**Background**

Builders of cloth spreaders and automatic textile cutters need a compact electric rotary cutting unit: a motor-driven head with a six-sided blade and a foot that runs under the cloth. Their machine carries the unit and draws it through taut fabric. We will build 500 a year. We make cutting machinery, with a general machine shop and the trade's usual suppliers: platers, forges, sheet-metal shops, moulders, foundries, heat treaters, extruders, spring makers, and bearing and electrical stockists.

**Goals**

- Cut anything from a single ply to a 20 mm lay, with an edge speed of at least 200 m/min.
- Bear a blade drag of 0.5 N m for long periods and 0.8 N m in short peaks.
- Let the operator restore the edge in place, with the blade running, by one finger and no more than 20 N.
- Give a blade guard that is set to the lay by hand and stays there.
- After a jam, switch off and stay off until the mains is disconnected.

**Constraints**

- Blade: the spare that customers stock, 100 mm over corners, 94 mm over sides and 1 mm thick, with a 22 mm bore and one 4.3 mm keyway reaching 13.4 mm from the centre.
- Mounting: the machine's bars slope 30° down toward the rear. Four M5 screws come up through them, 61.8 mm apart along the slope and 36.2 mm across. The pattern's centre is 121 mm above the table.
- Foot: within 140 x 55 mm, with a nose under 2 mm thick.
- A snag can load the foot with 100 N, sideways or down, 5 mm behind its tip.
- Height above the table: 300 mm at most. Mass without cord: 3 kg at most.
- Supply: 230 V single phase, 120 W at most, through a loose cord with an IEC 60320 C13 connector.
- Metal that can be touched must be earthed or doubly insulated from the mains.
- The air is full of lint.

**Design reasoning**

**Getting 20 mm of cloth past a 100 mm blade**

The blade's size is fixed, so I start at its lowest corner. With the axis 58 mm above the table, a corner comes down to 8 mm and the middle of a side to 11 mm. A 10 mm base lets the corners dip below the cloth. Everything near the axis must then stay small, because the lay passes beneath it.

The simplest drive is a motor on the blade's axis. But a motor of about 45 mm radius would hang 13 mm above the table, only 3 mm over the base, and stop the cloth. The motor has to stand above, square to the sloping bars, so I need a right-angle drive.

For the speed I choose 850 rpm, or 267 m/min at the corners. A small motor is happy near 6,000 rpm, so the ratio is 7:1. A bevel pair with an 8-tooth pinion of module 0.9 needs a 56-tooth wheel, 50 mm across. With its housing it would reach about 30 mm below the axis and leave 18 mm over the base. That is too little.

A worm does it with a wheel 22.2 mm across. I take three starts and 21 teeth. The lead angle is 22°, so with friction of 0.08 the mesh passes about 80% of the power. One start on the same worm would pass about 59%. The gear housing now clears the base by 30.2 mm. The tightest place is in front, where the blade nut passes 25.7 mm from the counter-blade's top corner.

**Keeping the worm in mesh**

At 0.8 N m the wheel's teeth carry 0.8 / 0.0102 = 78 N, and the worm is pushed sideways with about 50 N. It sits some 67 mm beyond the motor's lower bearing. An 8 mm shaft that long bends 0.12 mm, nearly the whole backlash of 0.15 mm. So the worm gets a ground tip in a sintered bush in the head. It is case-hardened and polished, and the wheel is phosphor bronze.

The hub turns on a fixed, hardened axle, on a 686 ball bearing in front and a bronze bush under the gear. A lug on the hub drives the blade through its keyway, so the blade nut only clamps.

**A shear that cannot gape**

The six-sided edge crosses a sloping counter-blade at a radius that changes between 47 and 50 mm. The crossing point runs 5.4 mm back and forth, six times a turn, like scissors.

A counter-blade screwed down to a fixed gap is the obvious choice. But the bush has about 0.04 mm of play, 9.5 mm behind the ball bearing. At the blade's edge that is 0.04 x 50 / 9.5 = 0.2 mm, enough for a thin ply to fold into. So I hang the counter-blade on a swinging holder and let a spring press it on the blade's flat face. The pivot lies in the plane of that face, so the blade's drag has no lever to open the shear. The spring acts 5 mm from the pivot and the cut is about 34 mm away, so 6 N at the cut takes about 40 N of spring. A grub screw in the side of the base sets it.

The edge is a ground carbide strip brazed to a mild-steel carrier. The base is milled 6061 aluminium, 124 x 49 x 10 mm, with a nose 1 mm thick and a PTFE coating so that cloth slides. A nickel-plated steel sector covers the holder. Behind the blade, a spring-steel clip leads the cloth past the head's strut.

**The snag at the foot's tip**

One strut joins the head to its foot. A sideways 100 N, 5 mm behind the tip, acts 98 mm from the strut's middle and twists it with 9.8 N m. At the root, 19 x 6.2 mm, that gives 9,800 / (0.267 x 19 x 6.2²) = 50 MPa of shear, about half the shear yield of A356-T6. The model names only A356, so the temper must be added. A downward 100 N bends the root edgewise with 9,800 / (6.2 x 19² / 6) = 26 MPa. Both sums leave out the notch at the root, which is drawn sharp and needs a fillet. The sideways push bends the motor joint with 100 N x 0.155 m = 15.5 N m, or at most 360 N on one of the three M5 bolts. Ribs in the lower cover carry it on to the four mounting inserts.

The head is investment-cast. Milling it from solid would waste most of the block, and 500 a year is few for a die-casting tool. The gear housing is cast solid and its cavity milled, because a cavity floor of 3 mm would starve the thick worm boss of metal. All fits are machined.

**The motor within 3 kg**

An induction motor on 50 Hz turns below 3,000 rpm, so it needs twice the torque for the same power and roughly twice the active iron. My ring, magnets and core already weigh 1.2 kg, and doubling them would break the limit. I choose a brushed magnet motor on rectified mains, wound for 90 W at 5,950 rpm. A steady 0.5 N m at 850 rpm is 45 W at the blade and 56 W at the worm, so the motor must reach 62% efficiency. The peak of 0.8 N m is 71 W at the blade and 89 W at the worm, and to stay within 120 W there it must reach 74%.

The housing is of flame-retardant PA6-GF30 in four mouldings: lower cover, shell, upper cover and cap. It insulates the live parts and gives me bosses and air ducts without extra pieces. Moulds are a heavy outlay at this volume, so walls are plain, and the inlet opening is the cap's only slide. The board, switch and inlet sit around the upper bearing, not above it, which keeps the height down. Air enters under the cap's rim, passes the brushes and winding, and leaves through slots in the lower cover. The fan sits at the drive end, behind a baffle. Lint drawn over sparking brushes can catch fire, so a fine screen closes the 2 mm gap under the cap's rim. It is a loop of etched stainless strip with 0.5 mm slots, held between the upper cover's lugs and a groove in the cap, and lint is brushed off it from outside. It touches only plastic, 12 mm from the inlet's live pins, the nearest bare live metal. Clean, it leaves about 335 mm² open, more than the 260 mm² around the commutator. Lint on it will cost some air, so the motor's heating has to be tested with the screen partly clogged.

A glass-epoxy liner separates the armature from its shaft as a second insulation, and an earth wire runs to the head. A self-holding bimetal protector beside the winding opens on a jam.

**Edge and fingers**

An emery wheel waits 2 mm behind the blade, with its face parallel to the 10° bevel. A button pushes it forward, and the blade itself spins it. After contact a cushion spring takes the remaining 2 mm, so the operator's thumb does not set the grinding force.

The front guard swings about the blade axis. Two disc springs squeeze its eye with 280 N. At a friction of 0.15 that holds about 0.4 N m, far more than the guard's weight needs. A fixed rear guard carries an oiling felt.

**What we buy, and the order of building**

Bearings, magnets, laminated core, commutator, brushes, carbide, dowels, emery wheel, switch, inlet, protector, air screen and standard screws are bought. Turned pieces come from bar, the motor's steel ring from tube. The blade and flat steel pieces are laser-cut.

The head gets its worm bush, axle, sharpener, greaser and clip first. The motor is built as a unit and bolted on from outside. The hub, with wheel and bearing, is then screwed into mesh past the worm. Felt, blade and nut follow, then the base with its holder, the sector, and last the guards.

**Against the brief**

- 20 mm lay: met, 25.7 mm at the tightest place. Single ply: to be tested.
- Edge speed: 267 m/min at the corners and 251 at the sides at rated speed; to be tested in the cut.
- 0.5 and 0.8 N m: not shown while the wheel has no throat; then to be tested, with the motor's heating.
- Sharpening in place: I estimate 13 N at full press; to be tested.
- Guard setting: to be tested with lint and grease on the eye.
- Jam cut-out: to be tested.
- Spare blade: met; hub collar 21.96 mm in the 22 mm bore, lug 4 mm in the 4.3 mm keyway, reaching 13 of 13.4 mm.
- Mounting: met, M5 inserts 61.8 x 36.2 mm apart, at 30°, their centre 121.2 mm up for the 121 given.
- Foot: met, 124 x 49 mm of 140 x 55, with a 1 mm nose where 2 is the limit.
- 100 N snag: the strut's plain section holds by calculation, at 50 MPa sideways and 26 MPa down; its root has to be worked out with the fillet. I estimate 0.003 rad of tilt at the flange, half a millimetre at the tip, plus the strut's own twist; to be tested.
- Height: met, 261 of 300 mm without the cord's connector, which slopes up at 30° and may stand out 39 / 0.5 = 78 mm. Mass: met, 2.55 of 3 kg.
- Supply: the C14 inlet fits; the 90 W is to be tested, and the 120 W limit at the 0.8 N m peak.
- Earthing and insulation, and life in lint: to be tested.
- 500 a year: the processes suit it; not costed.

Some weak spots stay open. The wheel is hobbed as a plain helical gear with no throat, so new teeth touch at a point, at an estimated 1,600 MPa, until run in. It will wear sooner than a throated wheel. Phosphor bronze yields far below that pressure, so the wheel must get a throat before release. The motor then has to go in after the hub, its worm turned into mesh. The blade is O1, which needs sharpening more often than high-speed steel. At the middle of a side it overlaps the counter-blade by only 1.3 mm, so it must be changed once it is ground to 92 mm over the sides. Changing it takes both guards off, with the counter-blade held back. Fingers must not do that beside a bare edge, so a second grub screw, in the rear side of the base, does it. Before the guards come off, two turns with a 2.5 mm key push the holder fully open and lock it there. The blade needs 0.9 mm to leave the hub's collar. It gets 1.05 mm where the middle of a side crosses, but only 0.89 mm at a corner, so a side must be turned there first. The key goes in 26 mm from the edge. A nylon patch keeps the screw from creeping in, but the operator must turn it back afterwards, or the shear stays open.

design.py (build123d, millimetres) builds the pieces and their assembly, and ends with product, the parts list, where each made piece names the folder of its shop programs. Part 1 of 3:

FILE: design.py
"""Electric rotary cutting unit for textile machines, with a six-sided 100 mm blade."""

from math import asin, atan, cos, degrees, hypot, pi, radians, sin, sqrt, tan

from build123d import *


PITCH = {2.5: 0.45, 3: 0.5, 4: 0.7, 5: 0.8, 6: 1}  # ISO metric coarse
RELIEF = {0.5: 1.3, 0.7: 1.3, 0.75: 1.3, 0.8: 1.5, 1: 2}  # width of a thread's relief, by pitch
PRESS, RUN, K5 = 0.03, 0.04, 0.005  # a shaft's interference, its running play, and a ball bearing's seat
BUSH_PLAY = 0.08  # a pressed bush closes by half of this
DRAFT = 1

# Base, sector and counter-blade: x toward the heel, z up, the origin under the blade's axis in its flat face
BASE_NOSE, BASE_HEEL, BASE_W, BASE_T = -95, 29, 49, 10
RAMP_X, RAMP_TIP, NOSE_R, HEEL_R = -67.5, 1, 10, 7
SECTOR_TOP, SECTOR_T = 11.5, 3.04  # let into the base
SECTOR_Z, SECTOR_BEVEL = SECTOR_TOP - SECTOR_T, SECTOR_TOP - BASE_T
SECTOR_NOSE, SECTOR_R = (-45, -3.5), 12
SECTOR_NOTCH, SECTOR_END, SECTOR_EDGE = (-40, -12.7, -5), 13, -1.5
SECTOR_SCREW, SECTOR_SCREW_SEAT = (9.5, -8), SECTOR_TOP - 8
FOOT_AT, FOOT_D, FOOT_Z, FOOT_FLAT = (1, 0), 36, 4.2, -12.7
FOOT_SCREWS = [(FOOT_AT[0] + 14 * cos(radians(a)), 14 * sin(radians(a))) for a in (55, 125, 270)]
FOOT_SCREW_SEAT = 2.2
FOOT_DOWELS, DOWEL_D, DOWEL_L, DOWEL_Z = [(1, 13), (-7.5, -8.5)], 3, 8, 0.2  # set the base square to the blade
DOWEL_TIGHT, DOWEL_SLIP, DOWEL_RUN = DOWEL_D - 0.02, DOWEL_D + 0.03, DOWEL_D + 0.07  # reamed holes
POCKET_Z, POCKET_Y, POCKET_STOP = 3, -8, 0.2  # the holder's pocket; its wall stops the counter-blade when the blade is out
HOLDER_PIVOT, HOLDER_EYE = (-53, 0), 3.1  # in the blade's plane, so that the blade's drag can't open the shear
HOLDER_W, HOLDER_END, HOLDER_LOW, HOLDER_TOP = 7, -19, 3.05, 8.2
CARBIDE, CARBIDE_AT, CARBIDE_SLOPE = (23, 4, 3), (-13.9, 14.5), 10  # length, height and thickness; its top corner
COUNTER_X, COUNTER_T, COUNTER_LOW, COUNTER_SCREW = -38.5, 2.66, 3.2, (-24, 5.7)
GRUB_AT, GRUB_Y, GRUB_L, GRUB_TAP = (-48, 5.4), -24, 6, 8.5
RELEASE_AT, RELEASE_Y, RELEASE_TAP = (-32, 4.6), 6.7, 9  # turned in from the rear, it holds the counter-blade back while the blade is changed
HOLDER_SPRING, OILER_SPRING, STONE_SPRING, CUSHION = (4, 0.8), (9, 0.6), (9.9, 0.7), (6.4, 0.6)  # outside and wire

# Head and all that turns with the blade: the origin on the blade's axis in its flat face, z out of that face
AXIS_Z, LEAN = 58, 30
BLADE_D, BLADE_WAIST, BLADE_T, BLADE_BEVEL, BLADE_LAND = 100, 47, 1, 10, 0.05
BLADE_BORE, KEY_W = 22, 4
LOCK_R, LOCK_D, LOCK_ANGLE, HEAD_LOCK_ANGLE = 26.5, 4.3, 294, -20
PLATE_R, RIM_Z, RECESS_R, RECESS_Z, PLATE_BACK = 52.5, -0.3, 50.8, -1.8, -8
NECK_U, NECK_RIB, EAR_TOP, EAR_X, EAR_R, THROAT_X = (-35, 5), 40, 50, 58.5, 16, -1
HOUSING_R, HOUSING_Z, EYE_BOSS_D, EYE_Z = 18, -17, 20, -21
CAVITY_D, CAVITY_Z, FELT_SEAT_D, FELT_SEAT_Z = 23, -14, 33, -2.9
TUNNEL_D, TUNNEL_BOSS_D = 9.6, 16
FLANGE_W, FLANGE_D, FLANGE_T, SPIGOT_D, SPIGOT_H = 60, 49, 4, 26, 2
BOLT_R, BOLT_ANGLES, EARTH_ANGLE = 19, (30, 150, 270), 90
SLOT_Z = 0.8  # the blade's slot in the foot reaches from the recess to here
NORMAL_MODULE, STARTS, TEETH, WORM_PD, BACKLASH = 0.9, 3, 21, 7.2, 0.15
HELIX = degrees(asin(STARTS * NORMAL_MODULE / WORM_PD))
MODULE = NORMAL_MODULE / cos(radians(HELIX))
FLANK = atan(tan(radians(20)) / cos(radians(HELIX)))  # the pressure angle in the wheel's plane
GEAR_Z, WHEEL_W, SLEEVE_D = -8.5, 8, 12.5
CENTRES = (MODULE * TEETH + WORM_PD) / 2
LEAD = STARTS * pi * MODULE
WHEEL_OD = MODULE * TEETH + 2 * NORMAL_MODULE
WHEEL_LEAD = pi * MODULE * TEETH / tan(radians(HELIX))
WORM_OD, WORM_ROOT = WORM_PD + 2 * NORMAL_MODULE, WORM_PD - 2.5 * NORMAL_MODULE
WORM_TIP, WORM_NECK, WORM_HUB, WORM_TOP, WORM_PIN = -6, 7, 13, 30, 23.5  # from the mesh
WORM_BORE, STUB_L, WORM_CHAMFER = 6, 12, 2
TIP_BUSH, TIP_BUSH_Z, JOURNAL_END, JOURNAL_PLAY = (8, 4, 8), -15, -14.5, 0.02  # a sintered bush carries the worm's tip
TIP_SEAT, TIP_FLOOR = TIP_BUSH_Z - FLANGE_W, TIP_BUSH_Z - FLANGE_W - 0.6  # from the flange
FINE, NOSE_D, NOSE_Z, RING_NUT_D = 0.75, 18, 5.6, 14  # fine threads of the hub
HUB_FLANGE_D, HUB_FLANGE_Z, HUB_BEARING_Z = 26, -2.4, -2
BUSH_D, BUSH_L, AXLE_D, AXLE_SEAT_D = 10, 7, 8, 10
NUT_D, NUT_TOP_D, NUT_H, NUT_RIM, NUT_FLOOR, NUT_PINS, NUT_PIN_D = 40, 28, 7.5, 0.4, 6.7, 23, 2.5
CLIP_T, CLIP_RADIUS, CLIP_X, CLIP_Y = 0.3, 1.5, (14, 5, 1, -12), (BASE_T + 0.2 - AXIS_Z, -21)
CLIP_CREST, CLIP_TOE = 1.8, (1, 4.5)  # the crest leads the cloth over the screws, the toe follows the blade's bevel
CLIP_SCREWS, CLIP_HOLE = [(9.5, -25), (9.5, -41)], 2.9

# Guards
GUARD_R, GUARD_INNER, CHEEK_R, CHEEK_Z = 55.5, 53.2, 33, (1, 3)
GUARD_ANGLES, CHEEK_ANGLE, CHEEK_OUTER = (147.5, 225), 123, 52
LEDGE_R, LEDGE_Z = 51, 0.1  # lands on the head's rim before the cheek can touch the blade
ARM_T, ARM_R, ARM_Z, EYE_R, PIVOT_D, PIVOT_STUD, SHIM_T = 3.5, 22, -9, 9, 8, 7, 0.5
ARM_FACE = EYE_Z - SHIM_T
TAB_AT, TAB_R, TAB_T = (58, 177), 8, 4
TOE = [(-37, -36.5), (-44.5, -40), (-52, -30.5), (-55, -22), (-44, -28)]
DISC_T, DISC_H = 0.6, 0.85  # disc springs as squeezed, 1.05 high when free
REAR_R, REAR_Z, REAR_ANGLES = (42.5, 52.5), (3.7, 6), (-12, 125)
REAR_SCREWS, SPACER_D = [(55, 0), (0, 55)], 8
NOTCH_W, NOTCH_AT = 16, 49.5
OILER_AT, OILER_D, OILER_Z, OILER_BORE, OILER_FLOOR, OIL_HOLE = (42.5, 51), 14, (2, 16), 10.4, 14, 3
OILER_FELT = (10.6, 8)  # a push fit, so that it stays in the cup with its spring

# Sharpener: the origin in the wheel's face, z toward the button; behind the blade
STONE_ANGLE, STONE_R, STONE_GAP = 24, 38.5, 2
STONE_D, STONE_T, STONE_BORE, STONE_RECESS = 25, 9, 6, 4.5
COLLAR_Z, STONE_BOSS_D, STONE_BOSS_Z, GUIDE_D, GUIDE_END = 10.5, 33, 17, 9, 23
GUIDE_BORE, GUIDE_FLANGE_Z, CUSHION_Z, BUTTON_LIP = 6.5, 19, 26, 10.4
BUTTON_D, BUTTON_Z, BUTTON_BEARING_Z = 16, (23, 47), 34
STROKE = BUTTON_Z[0] - GUIDE_FLANGE_Z  # once the wheel touches, the cushion spring gives, and presses it with 3 to 6 N
GREASER_AT, GREASER_D, GREASER_H, PLUG_D, PLUG_Z = (-10.5, 17, -20.5), 11, 9, 8, (4.5, 10.5)
GREASER_STUD, GREASER_TAP, GREASER_FLOOR, PLUG_TAP = 7, 10, 1, 2.2

# Motor: the origin in the head's flange, z along the rotor, x along the oval
OVAL, WALL = 14, 2.5  # half the distance between the ends' centres
LOWER_Z, LOWER_R = (5, 20), (40, 41)
SHELL_Z, SHELL_R = (20, 92), (41, 45.2)
CAP_Z, CAP_R = (94, 121.5), (45.6, 41)
CROWN_D, CROWN_Z = 75, 132.5
GROOVES, GROOVE_W = [(11, -30, 22), (24.5, -20, 22)], 5  # y, from x, to x
VENTS, VENT_PITCH, VENT_W, VENT_TOP = 7, 9, 3.6, 17
MOUNTS, INSERT_DEPTH = (61.8, 36.2), 9  # four M5 holes for the machine's bars
LOWER_SCREWS, UPPER_SCREWS = (61, 59), (84, 28)
LOWER_SEAT_Z, LOWER_BOSS_Z, UPPER_PILOT_Z, POST_PILOT_Z, EAR_BOSS_Z = 17, 33, 76, 101.5, 87.5  # ends of the screws' holes
CAP_SCREWS, CAP_SEAT_Z, POST_Z = (63, 58.5), 118, 115.5
LOWER_BEARING_Z, UPPER_BEARING_Z, WAVE_H, SHIELD_T = 3.5, 113, 1.4, 0.46
LOWER_FLOOR, LOWER_RIB_Z = 8.5, 15.5
FAN_D, FAN_Z, FAN_BORE, FAN_BLADES, BAFFLE_Z, BAFFLE_EYE = 64, (18, 28), 12, 9, 29.5, 50
RING_D, RING_Z, MAGNET_D, MAGNET_Z, MAGNET_ARC = (64, 75.5), (32, 88), 49, (36, 84), 130
FINGER_R, FINGER_T, FINGER_Z = (26, 31.7), 2.4, 48  # set the magnets to the brushes
CORE_D, CORE_Z, COMMUTATOR_D, COMMUTATOR_Z = 48, (39, 81), 20, (94, 108)
CORE_SLOTS, CORE_SLOT_R, CORE_SLOT_D = 12, 18, 5.5
COILS, TURNS, WIRE_D = 24, 55, 0.18  # one coil to each bar of the commutator
LINER_D, LINER_Z, SHAFT_COLLAR_D = 13, (30, 111), 14  # second insulation between armature and shaft
DECK_R, DECK_Z, DECK_HOLE, TOWER_D, TOWER_Z = 41.8, 94.5, 27, 25, (111, 127)
LUG_ANGLES, LUG_W = (24, 66), 4
SCREEN_R, SCREEN_GROOVE = (44.2, 44.4), 0.8  # stands round the lugs, its upper edge in the cap's rim
ADJUSTER_D, ADJUSTER_H, ADJUSTER_LOCK, ADJUSTER_SLIT = 20, 8, 5, (5.6, 6.4)
ADJUSTER_PINS, SLIT_END = [(-2, -6), (-2, 6)], -7
BRUSH, BRUSH_Z, BRUSH_L = (5, 8, 16), 101, 25.6
HOLDER_X, HOLDER_BODY, HOLDER_FLANGE, HOLDER_SCREW = (12, 34.7), 9.5, (3, 13.5), (23, 9)
CONTACT_T, CONTACT_RADIUS, CONTACT_H, CONTACT_LIP = 0.46, 0.4, 10, 1.3
BOARD_AT, BOARD_T, BOARD_HOLES = (0, 28, 100.5), 1.6, [(-18, 6.5), (18, 6.5)]
BOARD_OUTLINE = [(-14, -11), (14, -11), (22, -3), (22, 11), (-22, 11), (-22, -3)]
BOARD_PADS = [(17.5, -1.5), (12.5, -8), (-12.5, -8), (-17.5, -1.5)]  # live, neutral, minus and plus
PROTECTOR, PROTECTOR_AT, PROTECTOR_LEAD = (8, 4, 17), (10, -25, 85.5), 4  # beside the winding's end
EARTH_TUBE, EARTH_HOLE, TAG_ANGLE = (-20, 35), (-35, 20), 147  # the earth wire's way through baffle and deck
INLET_X, INLET_Z, INLET_SIZE, INLET_L, INLET_T = -60.5, 107, (28, 21), 25, 3.5
INLET_SCREW, INLET_EAR, INLET_WINDOW = 17.5, 5.5, (22, 16)
EARTH_LEAD = 3  # IEC 60320: the earth pin stands ahead, and makes first
INLET_PINS = [(-7, 2, 0), (7, 2, 0), (0, -2, EARTH_LEAD)]
SWITCH_X, SWITCH_PAD = 33.5, (33, 35.5)
SWITCH_FRAME = 29

# Rocker switch, as sold
SWITCH_L = 21  # rim length, in front of the panel
SWITCH_W = 24  # rim width
SWITCH_RIM = 2  # rim thickness
SWITCH_CUT_L = 19.2  # cut-out length
SWITCH_CUT_W = 22  # cut-out width
SWITCH_PANEL_MIN = 0.8  # thinnest panel
SWITCH_PANEL_MAX = 3  # thickest panel
SWITCH_DEPTH = 12.5  # body depth behind the panel's front, without the tabs
SWITCH_TILT = 10  # tilt of the rocker to either side
SWITCH_TAB_W = 4.8  # width of the push-on tabs
SWITCH_TAB_L = 7.5  # length of the tabs
SWITCH_TABS = [[0, -5.5], [0, 5.5], [7, -5.5], [7, 5.5]]  # tabs' places, x and y

# Standoff and ring terminal of the earth, as sold: the terminal is screwed on one end, the head on the other
PILLAR_M = 4  # thread, major diameter
PILLAR_L = 10  # length
PILLAR_AF = 7  # width across flats
PILLAR_DEPTH = 5.0  # thread depth from each end; half of L where it runs right through
TAG_HOLE = 4.3  # hole in the ring
TAG_B = 8  # ring's outer diameter
TAG_T = 0.75  # ring thickness
TAG_F = 7  # from the stud's axis to the sleeve
TAG_H = 10  # sleeve length
TAG_BARREL = 3.3  # barrel's outer diameter; its bore is BARREL - 2 T
TAG_BARRELL = 4.8  # barrel length
TAG_SLEEVE = 4.3  # sleeve diameter before crimping

HEAD = Location(Plane.XZ) * Pos(0, AXIS_Z, 0)
ALONG = Plane((0, 0, 0), x_dir=(cos(radians(LEAN)), -sin(radians(LEAN)), 0), z_dir=(sin(radians(LEAN)), cos(radians(LEAN)), 0))
MOTOR_IN_HEAD = Location(ALONG) * Pos(-CENTRES, -GEAR_Z, FLANGE_W)
MOTOR = HEAD * MOTOR_IN_HEAD
BEVEL_IN_HEAD = Rot(0, 0, STONE_ANGLE) * Pos(BLADE_D / 2, 0, -BLADE_LAND) * Rot(0, 180 - BLADE_BEVEL, 0)
STONE_IN_HEAD = BEVEL_IN_HEAD * Pos(BLADE_D / 2 - STONE_R, 0, STONE_GAP)  # its face lies parallel to the bevel
STONE = HEAD * STONE_IN_HEAD
GREASER_IN_HEAD = Rot(0, 0, -LEAN) * Pos(GREASER_AT) * Rot(180, 0, 0)
INLET = Location(Plane((INLET_X, 0, INLET_Z), x_dir=(0, -1, 0), z_dir=(-1, 0, 0)))
CARBIDE_IN_SIDE = Pos(CARBIDE_AT) * Rot(0, 0, CARBIDE_SLOPE)
FLIP = Rot(180, 0, 0)
CUT = Mode.SUBTRACT


def polar(r, angle):
    return r * cos(radians(angle)), r * sin(radians(angle))


def corners(size):
    return [(i * size[0] / 2, j * size[1] / 2) for i in (-1, 1) for j in (-1, 1)]


def rod(d, z0, z1, mode=Mode.ADD):
    with Locations((0, 0, (z0 + z1) / 2)):
        Cylinder(d / 2, abs(z1 - z0), mode=mode)


def bore(d, z0, z1):
    rod(d, z0, z1, CUT)


def cone(d0, d1, z0, z1, mode=Mode.ADD):
    (z0, d0), (z1, d1) = sorted([(z0, d0), (z1, d1)])
    with Locations((0, 0, (z0 + z1) / 2)):
        Cone(d0 / 2, d1 / 2, z1 - z0, mode=mode)


def drafted(d, z0, z1, mode=Mode.ADD, draft=DRAFT):
    """A boss or cored hole, d across at z0, that narrows toward z1."""
    cone(d, d - 2 * abs(z1 - z0) * tan(radians(draft)), z0, z1, mode)


def drilled(d, z0, z1):
    bore(d, z0, z1)
    cone(d, 0, z1, z1 + 0.3 * d * (1 if z1 > z0 else -1), CUT)


def tapped(d, z0, z1, pitch=None):
    """A blind thread from z0 to z1; its drill goes two pitches further."""
    pitch = pitch or PITCH[d]
    bore(d, z0, z1)
    drilled(d - pitch, z0, z1 + 2 * pitch * (1 if z1 > z0 else -1))


def stud(d, tip, shoulder, pitch=None):
    """A thread from its chamfered tip up to a relief under the shoulder."""
    pitch = pitch or PITCH[d]
    cone(d - 1.2 * pitch, d, tip, tip + 0.6 * pitch)
    rod(d, tip + 0.6 * pitch, shoulder - RELIEF[pitch])
    rod(d - 1.5 * pitch, shoulder - RELIEF[pitch], shoulder)


def block(x0, x1, y0, y1, z0, z1, mode=Mode.ADD):
    with Locations(((x0 + x1) / 2, (y0 + y1) / 2, (z0 + z1) / 2)):
        Box(abs(x1 - x0), abs(y1 - y0), abs(z1 - z0), mode=mode)


def rims(piece, *places):
    """The round edges at each (diameter, z)."""
    rounds = piece.edges().filter_by(GeomType.CIRCLE)
    return [e for e in rounds for d, z in places if abs(2 * e.radius - d) < 0.1 and abs(e.arc_center.Z - z) < 0.01]


def fan_shape(a0, a1, r=100):
    """Corners of a wedge about the origin between two angles."""
    return [(0, 0), *[polar(r, a0 + (a1 - a0) * k / 3) for k in range(4)]]


def oval(radii, heights, inset=0):
    """The motor's tapered oval between two heights, less a wall."""
    (r0, z0), (r1, z1) = sorted(zip(radii, heights), reverse=True)
    with BuildPart() as body:
        with BuildSketch(Plane.XY.offset(z0)):
            SlotCenterToCenter(2 * OVAL, 2 * (r0 - inset))
        extrude(amount=abs(z1 - z0), dir=(0, 0, z1 - z0), taper=degrees(atan((r0 - r1) / abs(z1 - z0))))
    return body.part


def rib(start, end, width, z0, z1, draft=0.5):
    """A drafted rib, its root at z0."""
    run = Vector(end) - Vector(start)
    with BuildPart() as web:
        with BuildSketch(Plane(Vector(start) + run / 2 + (0, 0, z0), x_dir=run, z_dir=(0, 0, z1 - z0))):
            Rectangle(run.length, width)
        extrude(amount=abs(z1 - z0), taper=draft)
    return web.part


def outward(x, y, length=20):
    """A point further out than (x, y), square to the oval's wall."""
    way = Vector(x - OVAL * (1 if x > 0 else -1), y).normalized()
    return x + length * way.X, y + length * way.Y


# Base


def sector_outline():
    (x, y), (x0, x1, y1) = SECTOR_NOSE, SECTOR_NOTCH
    with BuildSketch() as plan:
        with Locations(SECTOR_NOSE):
            Circle(SECTOR_R)
        Polygon((x, y - SECTOR_R), (SECTOR_END, y - SECTOR_R), (SECTOR_END, SECTOR_EDGE), (x1, SECTOR_EDGE), (x1, y1), (x0, y1), (x0, y + SECTOR_R), (x, y + SECTOR_R), align=None)
        Polygon((x0, y1), (x1, y1), (x1, BASE_W), (x0, BASE_W), align=None, mode=CUT)
    return plan.sketch


def sector_seat():
    with BuildSketch() as plan:
        add(sector_outline())
        offset(amount=0.4, kind=Kind.INTERSECTION)
        fillet([plan.vertices().sort_by_distance(p)[0] for p in ((SECTOR_END, -BASE_W), (0, 2 * BASE_W))], 1.2)
    return plan.sketch


def holder_pocket():
    (x, y), r, x1 = HOLDER_PIVOT, HOLDER_EYE + 0.4, COUNTER_SCREW[0] - 4
    with BuildSketch() as plan:
        Polygon((x - r, POCKET_Y), (FOOT_FLAT + 1, POCKET_Y), (FOOT_FLAT + 1, 3), (x1, 3), (x1, POCKET_STOP), (COUNTER_X + 1, POCKET_STOP),
                (x + r, y + r), (x - r, y + r), align=None)
        fillet([v for v in plan.vertices() if v.X > x1 - 1 and abs(v.Y - POCKET_STOP) > 1], 1.7)
        fillet(plan.vertices().group_by(Axis.X)[0], r)
    return plan.sketch


def base_outline():
    with BuildSketch() as plan:
        with Locations(((BASE_NOSE + BASE_HEEL) / 2, 0)):
            Rectangle(BASE_HEEL - BASE_NOSE, BASE_W)
        fillet(plan.vertices().group_by(Axis.X)[0], NOSE_R)
        fillet(plan.vertices().group_by(Axis.X)[-1], HEEL_R)
    return plan.sketch

def make_base():
    with BuildPart() as base:
        extrude(base_outline(), amount=BASE_T)
        with BuildSketch(Plane.XZ):
            Polygon((BASE_NOSE, RAMP_TIP), (RAMP_X, BASE_T), (BASE_NOSE, BASE_T), align=None)
        extrude(amount=BASE_W, both=True, mode=CUT)
        extrude(Pos(Z=SECTOR_Z) * sector_seat(), amount=SECTOR_T, dir=(0, 0, 1), mode=CUT)
        extrude(Pos(Z=POCKET_Z) * holder_pocket(), amount=BASE_T, dir=(0, 0, 1), mode=CUT)
        with Locations(FOOT_AT):
            bore(FOOT_D + 0.4, FOOT_Z, BASE_T)
        with Locations(*FOOT_SCREWS):
            bore(4.5, 0, BASE_T)
            bore(8.5, 0, FOOT_SCREW_SEAT)
        with Locations(SECTOR_SCREW):
            bore(3.4, 0, BASE_T)
            bore(6.5, 0, SECTOR_SCREW_SEAT)
        with Locations(HOLDER_PIVOT, *FOOT_DOWELS):
            bore(DOWEL_TIGHT, 0, BASE_T)
        with Locations(Location(Plane.XZ) * Pos(GRUB_AT)):
            bore(5, BASE_W / 2, BASE_W / 2 - GRUB_TAP)
            bore(4.2, BASE_W / 2, -POCKET_Y - 1)
        with Locations(Location(Plane.XZ) * Pos(RELEASE_AT)):
            bore(5.5, -BASE_W / 2, -RELEASE_TAP)
            bore(5, -RELEASE_TAP, 0)
    return base.part


def make_sector():
    with BuildPart() as sector:
        extrude(sector_outline(), amount=SECTOR_T, dir=(0, 0, 1))
        top = sector.edges().group_by(Axis.Z)[-1]
        chamfer([e for e in top if e.center().X < SECTOR_NOTCH[0] - 1 or e.center().Y < SECTOR_NOSE[1] - SECTOR_R + 1], SECTOR_BEVEL)
        with Locations(SECTOR_SCREW):
            bore(3, 0, SECTOR_T)
    return sector.part

def holder_outline():
    (x, y), r, seat = HOLDER_PIVOT, HOLDER_EYE, -CARBIDE[2]
    with BuildSketch() as plan:
        Polygon((x - r, -HOLDER_W), (HOLDER_END, -HOLDER_W), (HOLDER_END, seat), (COUNTER_X, seat), (COUNTER_X, 0), (x + r, y + r), (x - r, y + r), align=None)
        fillet([v for v in plan.vertices() if v.X == COUNTER_X and v.Y == seat], 1.7)
        fillet(plan.vertices().group_by(Axis.X)[0], r)
    return plan.sketch


def make_holder():  # swings on a dowel, between the pocket's floor and the sector
    with BuildPart() as holder:
        extrude(Pos(Z=HOLDER_LOW) * holder_outline(), amount=HOLDER_TOP - HOLDER_LOW, dir=(0, 0, 1))
        with Locations(HOLDER_PIVOT):
            bore(DOWEL_RUN, 0, BASE_T)
        with Locations(Location(Plane.XZ) * Pos(COUNTER_SCREW)):
            bore(2.5, 0, HOLDER_W)
    return holder.part


def counter_outline():
    front, rear = ((CARBIDE_IN_SIDE * Pos(x, -CARBIDE[1])).position for x in (-CARBIDE[0], 0))
    with BuildSketch() as side:
        Polygon((front.X, COUNTER_LOW), (rear.X, COUNTER_LOW), rear, front, align=None)
    return side.sketch


def make_counter_blade():  # carries the carbide, which is silver-brazed on it flush with its back
    with BuildPart() as counter:
        extrude(counter_outline(), amount=COUNTER_T, dir=(0, 0, 1))
        with Locations(COUNTER_SCREW):
            bore(2.7, 0, COUNTER_T)
    return counter.part


# Head


def head_outline():
    with BuildSketch() as plan:
        Circle(PLATE_R)
        with BuildSketch(mode=Mode.PRIVATE) as ear:
            corner = (EAR_X, (EAR_TOP - EAR_X * sin(radians(LEAN))) / cos(radians(LEAN)))
            Polygon((0, 0), polar(PLATE_R - 2, -8), (EAR_X, -3), corner, polar(EAR_TOP, 90 - LEAN), align=None)
            fillet(ear.vertices().sort_by_distance(corner)[0], EAR_R)
        add(ear.sketch)
        with Locations(Rot(0, 0, -LEAN) * Pos(sum(NECK_U) / 2, (FLANGE_W - FLANGE_T) / 2)):
            Rectangle(NECK_U[1] - NECK_U[0], FLANGE_W - FLANGE_T)
        throat = (THROAT_X, (-HOUSING_R - THROAT_X * sin(radians(LEAN))) / cos(radians(LEAN)))
        Polygon(throat, Vector(throat) + polar(70, 180 - LEAN), (-70, -70), (THROAT_X, -70), align=None, mode=CUT)
    return plan.sketch


def head_casting():
    """The head before its bores."""
    foot = BASE_T - AXIS_Z
    with BuildPart() as head:
        extrude(Pos(Z=RIM_Z) * head_outline(), amount=RIM_Z - PLATE_BACK, dir=(0, 0, -1))
        rod(2 * HOUSING_R - 0.4, PLATE_BACK, HOUSING_Z)
        fillet(rims(head, (2 * HOUSING_R - 0.4, HOUSING_Z)), 3)
        rod(EYE_BOSS_D, HOUSING_Z, EYE_Z)
        fillet(rims(head, (EYE_BOSS_D, HOUSING_Z)), 1)
        with Locations(STONE_IN_HEAD):
            cone(STONE_BOSS_D + 5, STONE_BOSS_D - 3, -2, STONE_BOSS_Z)
        bore(4 * PLATE_R, RIM_Z, 5)
        with Locations(MOTOR_IN_HEAD):
            rod(TUNNEL_BOSS_D, -FLANGE_W - HOUSING_R, -FLANGE_T)
            block(-TUNNEL_BOSS_D / 2, TUNNEL_BOSS_D / 2, GEAR_Z - PLATE_BACK, 0, -FLANGE_W - HOUSING_R, -FLANGE_T)
            rod(FLANGE_D, -FLANGE_T, 0)
        with BuildSketch(Plane(Rot(0, 0, -LEAN) * Pos(Z=PLATE_BACK))):  # stiffens the neck
            Polygon((NECK_U[0] + 1, NECK_RIB), (-CENTRES, NECK_RIB), (-CENTRES, FLANGE_W - FLANGE_T), (NECK_U[0] + 1, FLANGE_W - FLANGE_T), align=None)
        extrude(amount=-2.5)
        with Locations(GREASER_IN_HEAD):
            rod(GREASER_D, GREASER_AT[2] - PLATE_BACK, 0)
        bore(2 * RECESS_R, RECESS_Z, 0)
        block(-PLATE_R, PLATE_R, foot - 10, foot + 0.3, PLATE_BACK, 0, CUT)  # clears the base
        with Locations(HEAD.inverse() * Pos(FOOT_AT)):
            rod(FOOT_D, FOOT_Z, BASE_T)
        with BuildPart(mode=Mode.PRIVATE) as root:  # the strut grows out of the foot
            with Locations(HEAD.inverse() * Pos(FOOT_AT)):
                rod(FOOT_D, BASE_T, BASE_T + 0.3)
            block(THROAT_X, PLATE_R, foot, 0, PLATE_BACK, RECESS_Z, Mode.INTERSECT)
        add(root.part)
        block(-FOOT_D, FOOT_FLAT, foot - 10, foot, -FOOT_D, FOOT_D, CUT)
    return head.part


def make_head():
    with BuildPart() as head:
        add(head_casting())
        bore(2 * RECESS_R, RECESS_Z, SLOT_Z)
        block(-FOOT_D, FOOT_D, SECTOR_Z - AXIS_Z, 0, SLOT_Z, FOOT_D, CUT)  # seat of the sector
        bore(FELT_SEAT_D, FELT_SEAT_Z, 0)
        bore(CAVITY_D, CAVITY_Z, 0)
        bore(AXLE_SEAT_D, EYE_Z, 0)
        with Locations(MOTOR_IN_HEAD):
            bore(SPIGOT_D + 0.1, -SPIGOT_H - 0.2, 0)
            drilled(TUNNEL_D, 0, WORM_TIP - FLANGE_W)
            bore(TIP_BUSH[0], 0, TIP_SEAT)
            bore(TIP_BUSH[0] - 0.2, 0, TIP_FLOOR)
            with Locations(*[polar(BOLT_R, a) for a in BOLT_ANGLES]):
                bore(5.5, -FLANGE_T, 0)
            with Locations(polar(BOLT_R, EARTH_ANGLE)):
                bore(4.5, -FLANGE_T, 0)
        with Locations(STONE_IN_HEAD):
            bore(STONE_D + 2, -10, COLLAR_Z + 0.5)
            bore(GUIDE_D, 0, STONE_BOSS_Z)
        with Locations(GREASER_IN_HEAD):
            tapped(5, 0, -GREASER_TAP)
        with Locations(HEAD.inverse()):
            with Locations(*FOOT_SCREWS):
                bore(4, FOOT_Z, BASE_T)
            with Locations(*FOOT_DOWELS):
                bore(DOWEL_SLIP, FOOT_Z, BASE_T)
            with Locations(SECTOR_SCREW):
                bore(3.4, FOOT_Z, SECTOR_Z)
        for d, places in ((3, REAR_SCREWS), (2.5, CLIP_SCREWS), (LOCK_D, [polar(LOCK_R, HEAD_LOCK_ANGLE)])):
            with Locations(*places):
                bore(d, PLATE_BACK - 4, 0)
    return head.part


def blade_side():
    """Radius of the six arcs, and how far their centres lie beyond the axis."""
    half, sag = BLADE_D / 4, BLADE_WAIST - BLADE_D / 2 * cos(radians(30))
    radius = (half**2 + sag**2) / (2 * sag)
    return radius, radius - BLADE_WAIST


def make_blade():
    radius, back = blade_side()
    ground = (BLADE_T - BLADE_LAND) / tan(radians(BLADE_BEVEL))
    with BuildPart() as side:
        with BuildSketch(Plane.XZ):
            Polygon((0, 0), (0, -BLADE_T), (radius - ground, -BLADE_T), (radius, -BLADE_LAND), (radius, 0), align=None)
        revolve(axis=Axis.Z)
    with BuildPart() as blade:
        rod(BLADE_D + 2, -BLADE_T, 0)
        for angle in range(30, 360, 60):
            add(Rot(0, 0, angle) * Pos(-back, 0) * Rot(0, 0, 180) * side.part, mode=Mode.INTERSECT)
        extrude(blade_bore(), amount=BLADE_T, dir=(0, 0, -1), mode=CUT)
        with Locations(polar(LOCK_R, LOCK_ANGLE)):
            bore(LOCK_D, -BLADE_T, 0)
    return blade.part


def keyed(d, width, reach, corner):
    """The blade's seat: a circle with one driving lug."""
    with BuildSketch() as plan:
        Rectangle(width, reach, align=(Align.CENTER, Align.MIN))
        Circle(reach, mode=Mode.INTERSECT)
        Circle(d / 2)
        fillet([v for v in plan.vertices() if 0 < v.Y < d / 2], corner)
    return plan.sketch


def blade_bore(stock=0):
    return keyed(BLADE_BORE - 2 * stock, KEY_W + 0.3, HUB_FLANGE_D / 2 + 0.4, 1)


def hub_collar():
    return keyed(BLADE_BORE - RUN, KEY_W, HUB_FLANGE_D / 2, 0.9)


def make_blade_nut():
    with BuildPart() as nut:
        rod(NUT_D, 0, NUT_RIM)
        cone(NUT_D, NUT_TOP_D, NUT_RIM, NUT_H)
        fillet(rims(nut, (NUT_TOP_D, NUT_H)), 3)
        bore(NOSE_D, 0, NUT_FLOOR)
        with PolarLocations(NUT_PINS / 2, 4, 45):
            drilled(NUT_PIN_D, NUT_H, NUT_H - 3)
    return nut.part


def make_hub():
    wheel = GEAR_Z + WHEEL_W / 2
    with BuildPart() as hub:
        rod(SLEEVE_D + PRESS, wheel - WHEEL_W, wheel)  # knurled
        rod(16, wheel, HUB_FLANGE_Z)
        rod(HUB_FLANGE_D, HUB_FLANGE_Z, -BLADE_T)
        extrude(Pos(Z=-BLADE_T) * hub_collar(), amount=BLADE_T - 0.1, dir=(0, 0, 1))
        rod(NOSE_D - 1.2, -0.1, 1.2)
        rod(NOSE_D, 1.2, NOSE_Z)
        chamfer(rims(hub, (NOSE_D, NOSE_Z), (SLEEVE_D, wheel - WHEEL_W)), 0.4)
        bore(BUSH_D, wheel - WHEEL_W, 0)
        bore(13, HUB_BEARING_Z, NOSE_Z)  # bearing 686
        bore(RING_NUT_D, HUB_BEARING_Z + 4.4, NOSE_Z)
    return hub.part


def make_ring_nut():
    height = NOSE_Z - HUB_BEARING_Z - 5
    with BuildPart() as nut:
        rod(RING_NUT_D, 0, height)
        chamfer(rims(nut, (RING_NUT_D, 0)), 0.3)
        bore(9.5, 0, height)
        block(-8, 8, -0.8, 0.8, height - 1, height, CUT)
    return nut.part


def make_wheel():  # hobbed as a helical gear; running in against the polished worm beds its throat
    pitch_r = MODULE * TEETH / 2
    base_r, root_r = pitch_r * cos(FLANK), pitch_r - 1.25 * NORMAL_MODULE
    half = (pi * MODULE / 2 - BACKLASH) / (2 * pitch_r) + tan(FLANK) - FLANK
    rolls = [sqrt((WHEEL_OD / 2 / base_r) ** 2 - 1) * k / 5 for k in range(6)]
    flank = [(base_r * hypot(1, t), degrees(half - t + atan(t))) for t in rolls]
    twist = 360 * WHEEL_W / WHEEL_LEAD
    with BuildSketch() as tooth:
        with BuildLine():
            sides = [Spline([polar(r, way * a) for r, a in flank]) for way in (1, -1)]
            Line(sides[0] @ 1, sides[1] @ 1)
            Polyline(sides[0] @ 0, polar(root_r - 0.5, flank[0][1]), polar(root_r - 0.5, -flank[0][1]), sides[1] @ 0)
        make_face()
    with BuildSketch(Plane.XY.offset(-WHEEL_W / 2)) as section:
        Circle(root_r)
        with PolarLocations(0, TEETH, -twist / 2):
            add(tooth.sketch)
    with BuildPart() as wheel:
        add(Solid.extrude_linear_with_rotation(section.sketch.face(), (0, 0, 0), (0, 0, WHEEL_W), twist))
        bore(SLEEVE_D, -WHEEL_W, WHEEL_W)
    return wheel.part


def worm_blank():
    with BuildPart() as blank:
        rod(WORM_OD, WORM_TIP, WORM_NECK)
        chamfer(rims(blank, (WORM_OD, WORM_TIP), (WORM_OD, WORM_NECK)), WORM_CHAMFER)
        rod(TIP_BUSH[1] - JOURNAL_PLAY, JOURNAL_END, WORM_TIP)
        rod(WORM_ROOT, WORM_NECK, WORM_HUB)
        rod(WORM_OD, WORM_HUB, WORM_TOP)
        chamfer(rims(blank, (WORM_OD, WORM_TOP), (TIP_BUSH[1], JOURNAL_END)), 0.4)
        drilled(WORM_BORE, WORM_TOP, WORM_TOP - STUB_L - 1)
    return blank.part


def make_worm():
    slope, out = tan(FLANK), WORM_OD / 2 + 0.2
    tip, mouth = (pi * MODULE / 4 + (r - WORM_PD / 2) * slope for r in (WORM_ROOT / 2, out))
    with BuildPart() as turn:
        with BuildLine():
            Helix(LEAD, LEAD, WORM_PD / 2)
        with BuildSketch(Plane.XZ):
            Polygon((WORM_ROOT / 2 + 0.01, -tip), (out, -mouth), (out, mouth), (WORM_ROOT / 2 + 0.01, tip), align=None)
        sweep(is_frenet=True)
    with BuildPart() as worm:
        add(worm_blank())
        for k in range(3 * STARTS):
            add(Pos(Z=LEAD * (k // STARTS - 1.75)) * Rot(0, 0, 360 * k / STARTS + 90) * turn.part, mode=CUT)
        with Locations(Pos(Z=WORM_PIN) * Rot(90, 0, 0)):
            bore(1.5, -5, 5)
    return worm.part


def make_bush():
    with BuildPart() as bush:
        rod(BUSH_D + PRESS, 0, BUSH_L)
        chamfer(rims(bush, (BUSH_D, BUSH_L)), 0.3)
        bore(AXLE_D, 0, BUSH_L)
    return bush.part


def make_axle():
    top = HUB_BEARING_Z + 4.9
    with BuildPart() as axle:
        rod(AXLE_SEAT_D + PRESS, EYE_Z, CAVITY_Z)
        rod(13, CAVITY_Z, CAVITY_Z + 1)
        rod(AXLE_D - BUSH_PLAY, CAVITY_Z + 1, HUB_BEARING_Z)
        rod(6, HUB_BEARING_Z, top)
        fillet(rims(axle, (AXLE_D - BUSH_PLAY, CAVITY_Z + 1)), 0.5)
        chamfer(rims(axle, (AXLE_SEAT_D, EYE_Z), (6, top)), 0.3)
        tapped(4, top, top - 7.5)  # left-hand
        tapped(5, EYE_Z, EYE_Z + PIVOT_STUD + 1.5)
    return axle.part


def make_wheel_screw():  # left-hand, so that the bearing's drag tightens it
    with BuildPart() as screw:
        stud(4, -6, 0)
        rod(7.8, 0, 2.4)
        chamfer(rims(screw, (7.8, 2.4)), 0.4)
        block(-4, 4, -0.6, 0.6, 1.2, 3, CUT)
    return screw.part


def make_ring(outer, inner, height):
    with BuildPart() as ring:
        rod(outer, 0, height)
        if inner:
            bore(inner, 0, height)
    return ring.part


def make_spring(outer, wire, length):
    return make_ring(outer, outer - 2 * wire, length)


def make_felt_ring():  # soft wool felt, SAE F-13, squeezed 0.1
    return make_ring(FELT_SEAT_D - 0.2, HUB_FLANGE_D + 0.4, 2)


def make_oiler_felt():
    return make_ring(OILER_FELT[0], 0, OILER_FELT[1])


def make_shield():
    return make_ring(25.6, 9.4, SHIELD_T)


def strip(points, thickness, radius):
    """The section of a bent strip, from the corners of its middle line."""
    with BuildSketch() as section:
        with BuildLine():
            FilletPolyline(*points, radius=radius + thickness / 2)
        trace(line_width=thickness)
    return section.sketch


def clip_path():
    seat = PLATE_BACK - CLIP_T / 2
    return list(zip(CLIP_X, (seat, seat, seat - CLIP_CREST, -BLADE_T - CLIP_T / 2)))


def make_thread_clip():
    *_, crest, tip = path = clip_path()
    ramp = Vector(tip[0] - crest[0], 0, tip[1] - crest[1])
    with BuildPart() as clip:
        extrude(Plane.XZ.offset(-CLIP_Y[0]) * strip(path, CLIP_T, CLIP_RADIUS), amount=CLIP_Y[1] - CLIP_Y[0], dir=(0, 1, 0))
        with BuildSketch(Plane((tip[0], CLIP_Y[0], tip[1]), x_dir=ramp, z_dir=ramp.cross(Vector(0, 1, 0)))):
            Polygon((0, 0), (CLIP_TOE[0], 0), (0, CLIP_TOE[1]), align=None)
        extrude(amount=CLIP_T / 2, both=True)
        with Locations(*CLIP_SCREWS):
            bore(CLIP_HOLE, PLATE_BACK - 1, 0)
    return clip.part


# Guards


def guard_room():
    """Half the section of the room that the front guard wraps."""
    return [(0, ARM_FACE), (ARM_R, ARM_FACE), (GUARD_INNER, ARM_Z), (GUARD_INNER, LEDGE_Z), (LEDGE_R, LEDGE_Z), (LEDGE_R, CHEEK_Z[0]), (0, CHEEK_Z[0])]


def guard_casting():
    back = ARM_FACE - ARM_T
    with BuildPart() as plan:
        with BuildSketch(Plane.XY.offset(back)):
            Circle(EYE_R)
            Polygon(polar(EYE_R, 90), polar(ARM_R, 165), polar(GUARD_INNER, GUARD_ANGLES[0]), *fan_shape(*GUARD_ANGLES)[1:],
                    polar(GUARD_INNER, GUARD_ANGLES[1]), polar(EYE_R, GUARD_ANGLES[1] + 80), align=None)
        extrude(amount=CHEEK_Z[0] - back)
        with BuildSketch(Plane.XY.offset(CHEEK_Z[0])):
            Polygon(*fan_shape(CHEEK_ANGLE, GUARD_ANGLES[0]), align=None)
            Circle(CHEEK_OUTER, mode=Mode.INTERSECT)
            Polygon(*fan_shape(*GUARD_ANGLES), align=None)
        extrude(amount=5)
    with BuildPart() as fins:
        with BuildSketch() as shapes:
            with Locations(polar(*TAB_AT)):
                Circle(TAB_R)
            Polygon(*TOE[::-1], align=None)
            fillet([v for v in shapes.vertices() if hypot(v.X, v.Y) > GUARD_R + 1 and v.Y < -20], 2.5)
        extrude(amount=TAB_T / 2, both=True)
        fillet(fins.edges().filter_by(Plane.XY), 1.5)
        with Locations((*polar(*TAB_AT), TAB_T / 2 + 24.4)):  # hollow for the finger
            Sphere(25, rotation=(90, 0, 0), mode=CUT)
        bore(GUARD_R + GUARD_INNER, -TAB_T, TAB_T)
    with BuildPart() as guard:
        with BuildSketch(Plane.XZ) as section:
            Polygon((0, back), (ARM_R + 0.5, back), (GUARD_R, ARM_Z - 1.8), (GUARD_R, CHEEK_Z[1]), (CHEEK_R, CHEEK_Z[1]), (CHEEK_R, CHEEK_Z[0]), *guard_room()[-2::-1], align=None)
            fillet([v for v in section.vertices() if abs(v.X - GUARD_INNER) < 0.01], 0.8)
            fillet(section.vertices().group_by(Axis.X)[-1], 3)
        revolve(axis=Axis.Z)
        add(plan.part, mode=Mode.INTERSECT)
        add(fins.part)
    return guard.part


def make_front_guard():
    with BuildPart() as guard:
        add(guard_casting())
        bore(PIVOT_D, ARM_FACE - ARM_T, ARM_FACE)
    return guard.part

def make_pivot_screw():
    shoulder = SHIM_T + ARM_T + 2 * DISC_H
    with BuildPart() as screw:
        stud(5, -PIVOT_STUD, 0)
        rod(PIVOT_D - 0.08, 0, shoulder)
        rod(15, shoulder, shoulder + 3)
        chamfer(rims(screw, (15, shoulder + 3)), 0.5)
        block(-8, 8, -0.8, 0.8, shoulder + 1.5, shoulder + 4, CUT)
    return screw.part


def rear_guard_casting():
    with BuildPart() as guard:
        with BuildSketch(Plane.XY.offset(REAR_Z[0])) as plan:
            Circle(REAR_R[1])
            Circle(REAR_R[0], mode=CUT)
            Polygon(*fan_shape(*REAR_ANGLES), align=None, mode=Mode.INTERSECT)
            fillet(plan.vertices(), 1)
            with Locations(*REAR_SCREWS):
                Circle(SPACER_D / 2)
            Polygon(polar(50, 90), polar(50, 70), polar(REAR_R[1] + 1, 74), Vector(REAR_SCREWS[1]) + polar(SPACER_D / 2, 62), align=None)
            fillet([v for v in plan.vertices() if min((Vector(v) - Vector(p)).length for p in REAR_SCREWS) < 4.1 and hypot(v.X, v.Y) < 53], 2)
            with Locations(Rot(0, 0, -LEAN) * Pos(-CENTRES + 3, NOTCH_AT + 5)):  # clears the bolt
                Rectangle(NOTCH_W, 10, mode=CUT)
        extrude(amount=REAR_Z[1] - REAR_Z[0])
        with Locations(*REAR_SCREWS):
            rod(SPACER_D, RIM_Z, REAR_Z[0])
        bore(2 * REAR_R[1], RIM_Z, REAR_Z[0])  # the front guard's cheek passes inside the spacer
        with Locations(polar(*OILER_AT)):
            rod(OILER_D, *OILER_Z)
            bore(OILER_BORE, 0, OILER_FLOOR)
        fillet(rims(guard, (OILER_BORE, OILER_FLOOR)), 0.6)
    return guard.part


def make_rear_guard():
    with BuildPart() as guard:
        add(rear_guard_casting())
        with Locations(*REAR_SCREWS):
            bore(3.2, RIM_Z, REAR_Z[1])
        with Locations(polar(*OILER_AT)):
            bore(OIL_HOLE, *OILER_Z)
    return guard.part

# Sharpener and greaser


def make_stone_spindle():
    start, end = STONE_RECESS + 0.2, BUTTON_BEARING_Z + 5
    with BuildPart() as spindle:
        rod(STONE_BORE - RUN, start, STONE_T)
        rod(11, STONE_T, COLLAR_Z)
        rod(GUIDE_BORE - BUSH_PLAY, COLLAR_Z, CUSHION_Z)
        rod(5 - 0.02, CUSHION_Z, end)  # slides in bearing 685
        chamfer(rims(spindle, (STONE_BORE, start), (5, end)), 0.2)
        tapped(4, start, start + 6.5)
        tapped(3, end, end - 6.5)
    return spindle.part


def make_stone_guide():
    with BuildPart() as guide:
        rod(GUIDE_D + 0.045, COLLAR_Z, STONE_BOSS_Z)
        rod(BUTTON_D - 1, STONE_BOSS_Z, GUIDE_FLANGE_Z)
        rod(8, GUIDE_FLANGE_Z, GUIDE_END)
        chamfer(rims(guide, (GUIDE_D, COLLAR_Z), (8, GUIDE_END)), 0.3)
        bore(GUIDE_BORE, COLLAR_Z, GUIDE_END)
    return guide.part


def make_button():
    with BuildPart() as button:
        rod(BUTTON_D, *BUTTON_Z)
        chamfer(rims(button, (BUTTON_D, BUTTON_Z[1])), 0.8)
        bore(11.6, BUTTON_Z[0], BUTTON_BEARING_Z - 2)
        cone(11.6, BUTTON_LIP, BUTTON_BEARING_Z - 2, BUTTON_BEARING_Z - 0.5, CUT)  # the bearing snaps in over this lip
        bore(BUTTON_LIP, BUTTON_Z[0], BUTTON_BEARING_Z)
        bore(11, BUTTON_BEARING_Z, BUTTON_BEARING_Z + 5)  # bearing 685
        bore(8, *BUTTON_Z)
    return button.part


def make_greaser():
    with BuildPart() as greaser:
        stud(5, -GREASER_STUD, 0)
        rod(GREASER_D, 0, GREASER_H)  # knurled
        chamfer(rims(greaser, (GREASER_D, GREASER_H)), 0.5)
        bore(PLUG_D, PLUG_TAP, GREASER_H)
        bore(PLUG_D - 0.7, GREASER_FLOOR, GREASER_H)
        bore(2, -GREASER_STUD, GREASER_H)
    return greaser.part


def make_greaser_cap():
    with BuildPart() as cap:
        stud(PLUG_D, *PLUG_Z, FINE)
        rod(12, PLUG_Z[1], PLUG_Z[1] + 3.5)  # knurled
        chamfer(rims(cap, (12, PLUG_Z[1] + 3.5)), 0.5)
    return cap.part


# Motor


def vents():
    with BuildPart() as slots:
        for end in (0, 180):
            with Locations(Rot(0, 0, end) * Pos(OVAL, 0)):
                with PolarLocations(0, VENTS, -VENT_PITCH * (VENTS // 2), VENT_PITCH * VENTS):
                    add(rib((LOWER_R[0] - WALL - 1, 0), (LOWER_R[1] + 2, 0), VENT_W + 0.3, LOWER_Z[0] - 1, VENT_TOP, DRAFT))
    return slots.part


def make_lower_cover():
    (low, top), floor = LOWER_Z, LOWER_FLOOR
    bolts, earth = [polar(BOLT_R, a) for a in BOLT_ANGLES], polar(BOLT_R, EARTH_ANGLE)
    with BuildPart() as cover:
        add(oval(LOWER_R, LOWER_Z))
        add(oval((LOWER_R[0] + 0.2, LOWER_R[1]), (floor, top), WALL), mode=CUT)
        drafted(31.5, low, 0)
        drafted(31.5, floor, LOWER_RIB_Z)
        rod(SPIGOT_D, -SPIGOT_H, 0)
        for angle in (0, 60, 120, 180, 210, 240, 300, 330):
            add(rib(polar(14, angle), polar(FLANGE_D / 2, angle), 2, low, 0))
        for end in (*corners(MOUNTS), *[polar((LOWER_R[0] - 1) / abs(sin(radians(a))), a) for a in (65, 245, 270, 295)]):  # carry the head's load to mounts and walls
            add(rib((0, 0), end, 2.6, floor, LOWER_RIB_Z))
        with Locations(*bolts):
            drafted(11, low, 0)
            drafted(11, floor, LOWER_BEARING_Z + 8)
        with Locations(earth):
            drafted(12.5, low, 0)
        with Locations(*corners(MOUNTS)):
            drafted(11, floor, low + 11)
        with Locations(*corners(LOWER_SCREWS)):
            drafted(11, floor, top)
            rod(5.8, top, top + 1.5)  # locates the shell
        for a, b in zip(corners(MOUNTS), corners(LOWER_SCREWS)):
            add(rib(a, b, 5, floor, low + 11))
        bore(26, LOWER_BEARING_Z - WAVE_H - SHIELD_T, top)  # bearing 6000
        bore(14, -SPIGOT_H, top)
        with Locations(*bolts):
            bore(6, 0, INSERT_DEPTH)  # inserts M5
        with Locations(earth):
            drafted(8.7, top, floor, CUT)
        with BuildSketch(Plane(Pos(earth))):
            RegularPolygon(PILLAR_AF / 2, 6, major_radius=False, rotation=30)
        extrude(amount=floor, mode=CUT)
        with Locations(*corners(MOUNTS)):
            bore(6, low, low + INSERT_DEPTH)
        with Locations(*corners(LOWER_SCREWS)):
            drafted(7.6, low, LOWER_SEAT_Z, CUT)
            bore(3.8, low, top + 2)
        add(vents(), mode=CUT)
    return cover.part


def make_shell():
    (low, top), deck, inner = SHELL_Z, RING_Z[0], SHELL_R[0] - WALL
    with BuildPart() as inside:
        block(-70, 70, -70, 70, BAFFLE_Z, deck)  # the fan draws through the baffle's eye, and so through the motor
        for angle in (0, 70, 110, 180, 250, 290):  # centre the flux ring
            add(rib(polar(RING_D[0] / 2, angle), polar(70, angle), 2.4, deck, RING_Z[1] - 14))
        for x, y in corners(LOWER_SCREWS):
            add(rib((x, y), outward(x, y), 4, BAFFLE_Z, low))
        for x, y in corners(UPPER_SCREWS):
            add(rib((x, y), outward(x, y), 2.6, deck, top))
        with Locations(*corners(LOWER_SCREWS)):
            drafted(9.1, BAFFLE_Z, low)
            drafted(8.8, deck, LOWER_BOSS_Z)
        with Locations(*corners(UPPER_SCREWS)):
            drafted(9.6, deck, top, draft=0.55)
        with Locations(EARTH_TUBE):  # leads the earth wire past the fan
            drafted(9, BAFFLE_Z, low)
        bore(RING_D[1] + 0.1, deck, top)
        for pole in (90, 270):
            for side in (-1, 1):  # each magnet stands on two ribs, between two fingers
                add(Rot(0, 0, pole + side * MAGNET_ARC / 4) * rib((FINGER_R[0], 0), (FINGER_R[1], 0), FINGER_T, deck, MAGNET_Z[0]))
                add(Rot(0, 0, pole + side * MAGNET_ARC / 2) * rib(*[(r, side * (FINGER_T / 2 + 0.1)) for r in FINGER_R], FINGER_T, deck, FINGER_Z))
        drafted(BAFFLE_EYE, BAFFLE_Z, deck, CUT)
        add(oval(SHELL_R, SHELL_Z, WALL / 2), mode=Mode.INTERSECT)
    with BuildPart() as room:
        add(oval(SHELL_R, SHELL_Z, WALL))
        block(-70, 70, -70, 70, low, BAFFLE_Z, CUT)
        add(oval((inner, inner - 0.2), (low, BAFFLE_Z)))
    with BuildPart() as shell:
        add(oval(SHELL_R, SHELL_Z))
        add(room.part, mode=CUT)
        add(inside.part)
        with Locations(EARTH_TUBE):
            drafted(3.4, low, deck, CUT)
        with Locations(*corners(LOWER_SCREWS)):
            bore(6, low, low + 1.7)
            drafted(3.1, low, LOWER_BOSS_Z, CUT, 0.55)
        with Locations(*corners(UPPER_SCREWS)):
            bore(6, top - 1.7, top)
            drafted(3.1, top, UPPER_PILOT_Z, CUT, 0.55)
            drafted(6, BAFFLE_Z, UPPER_PILOT_Z, CUT, 0.55)
    return shell.part


def make_upper_cover():
    low, (neck, top) = SHELL_Z[1], TOWER_Z
    studs = [(BOARD_AT[0] + x, BOARD_AT[1] + y) for x, y in BOARD_HOLES]
    ears = corners([2 * v for v in HOLDER_SCREW])
    with BuildPart() as cover:
        add(oval((DECK_R, DECK_R - 0.1), (low, DECK_Z)))
        for end, way in ((0, 1), (180, -1)):  # lugs between shell and cap leave the air inlet
            with Locations(Rot(0, 0, end) * Pos(OVAL, 0)):
                for angle in (*LUG_ANGLES, *[-a for a in LUG_ANGLES]):
                    add(rib(polar(DECK_R - 2, angle), polar(SCREEN_R[0] - 0.2, angle), LUG_W, low, CAP_Z[0] - 0.1))
            add(rib((0, way * (DECK_R - 2)), (0, way * (SCREEN_R[0] - 0.2)), LUG_W, low, CAP_Z[0] - 0.1))
        drafted(TOWER_D + 0.5, neck, top)
        for x, y in corners(CAP_SCREWS):
            add(rib((x / 4, y / 4), (x, y), 2.6, DECK_Z, POST_Z - 1))
        for x in (-4, 4):
            add(rib((x, -10), (x, -30), 2.4, DECK_Z, POST_Z + 3))
        with Locations(*corners(CAP_SCREWS)):
            drafted(8, DECK_Z, POST_Z)
            drafted(3.1, POST_Z, POST_PILOT_Z, CUT, 0.55)
            drafted(4, low, POST_PILOT_Z, CUT)
        with Locations(*corners(UPPER_SCREWS)):
            rod(5.8, low - 1.5, low)
            bore(3.8, low - 1.5, DECK_Z)
        with Locations(*ears):
            drafted(6, low, EAR_BOSS_Z)
            drafted(2.5, DECK_Z, EAR_BOSS_Z, CUT, 0.55)
        with Locations(*studs):
            drafted(6, DECK_Z, BOARD_AT[2])
            drafted(2.5, BOARD_AT[2], low, CUT, 0.55)
        with BuildSketch(Plane((*PROTECTOR_AT[:2], DECK_Z))):  # socket of the protector
            RectangleRounded(PROTECTOR[0] + 4, PROTECTOR[1] + 4, 1)
        extrude(amount=5, taper=DRAFT)
        with BuildSketch(Plane((*PROTECTOR_AT[:2], low))):
            Rectangle(PROTECTOR[0] + 0.1, PROTECTOR[1] + 0.1)
        extrude(amount=DECK_Z + 5 - low, taper=-0.55, mode=CUT)
        drafted(DECK_HOLE, low, neck, CUT)
        with Locations(EARTH_HOLE):
            bore(4, low, DECK_Z)
        bore(19, neck, top)  # bearing 607
        bore(ADJUSTER_D, UPPER_BEARING_Z + 5.5, top)
    return cover.part


def inlet_plan(grow=0):
    with BuildSketch() as plan:
        RectangleRounded(INLET_SIZE[0] + 2 * grow, INLET_SIZE[1] + 2 * grow, 2.5)
        SlotCenterToCenter(2 * INLET_SCREW, 2 * INLET_EAR)
    return plan.sketch


def switch_pad(inset=0):
    with BuildSketch() as plan:
        with Locations((OVAL, 0)):
            Circle(SWITCH_PAD[1] - inset)
        with Locations((SWITCH_X, 0)):
            Rectangle(40, SWITCH_PAD[0] - 2 * inset, mode=Mode.INTERSECT)
    return plan.sketch


def cap_room():
    shoulder = CAP_Z[1]
    with BuildPart() as room:
        add(oval(CAP_R, CAP_Z, WALL))
        block(-70, 70, -70, 70, shoulder - WALL, shoulder, CUT)
        drafted(CROWN_D - 2 * WALL, shoulder - WALL, CROWN_Z - WALL)
        extrude(Pos(Z=shoulder - WALL) * switch_pad(WALL), amount=CROWN_Z - shoulder, taper=DRAFT)
        with Locations(*corners(CAP_SCREWS)):
            cone(11, 10.7, shoulder, POST_Z, CUT)
        for x, y in corners(CAP_SCREWS):
            add(rib((x, y), outward(x, y), 7, shoulder, POST_Z, DRAFT), mode=CUT)
    return room.part
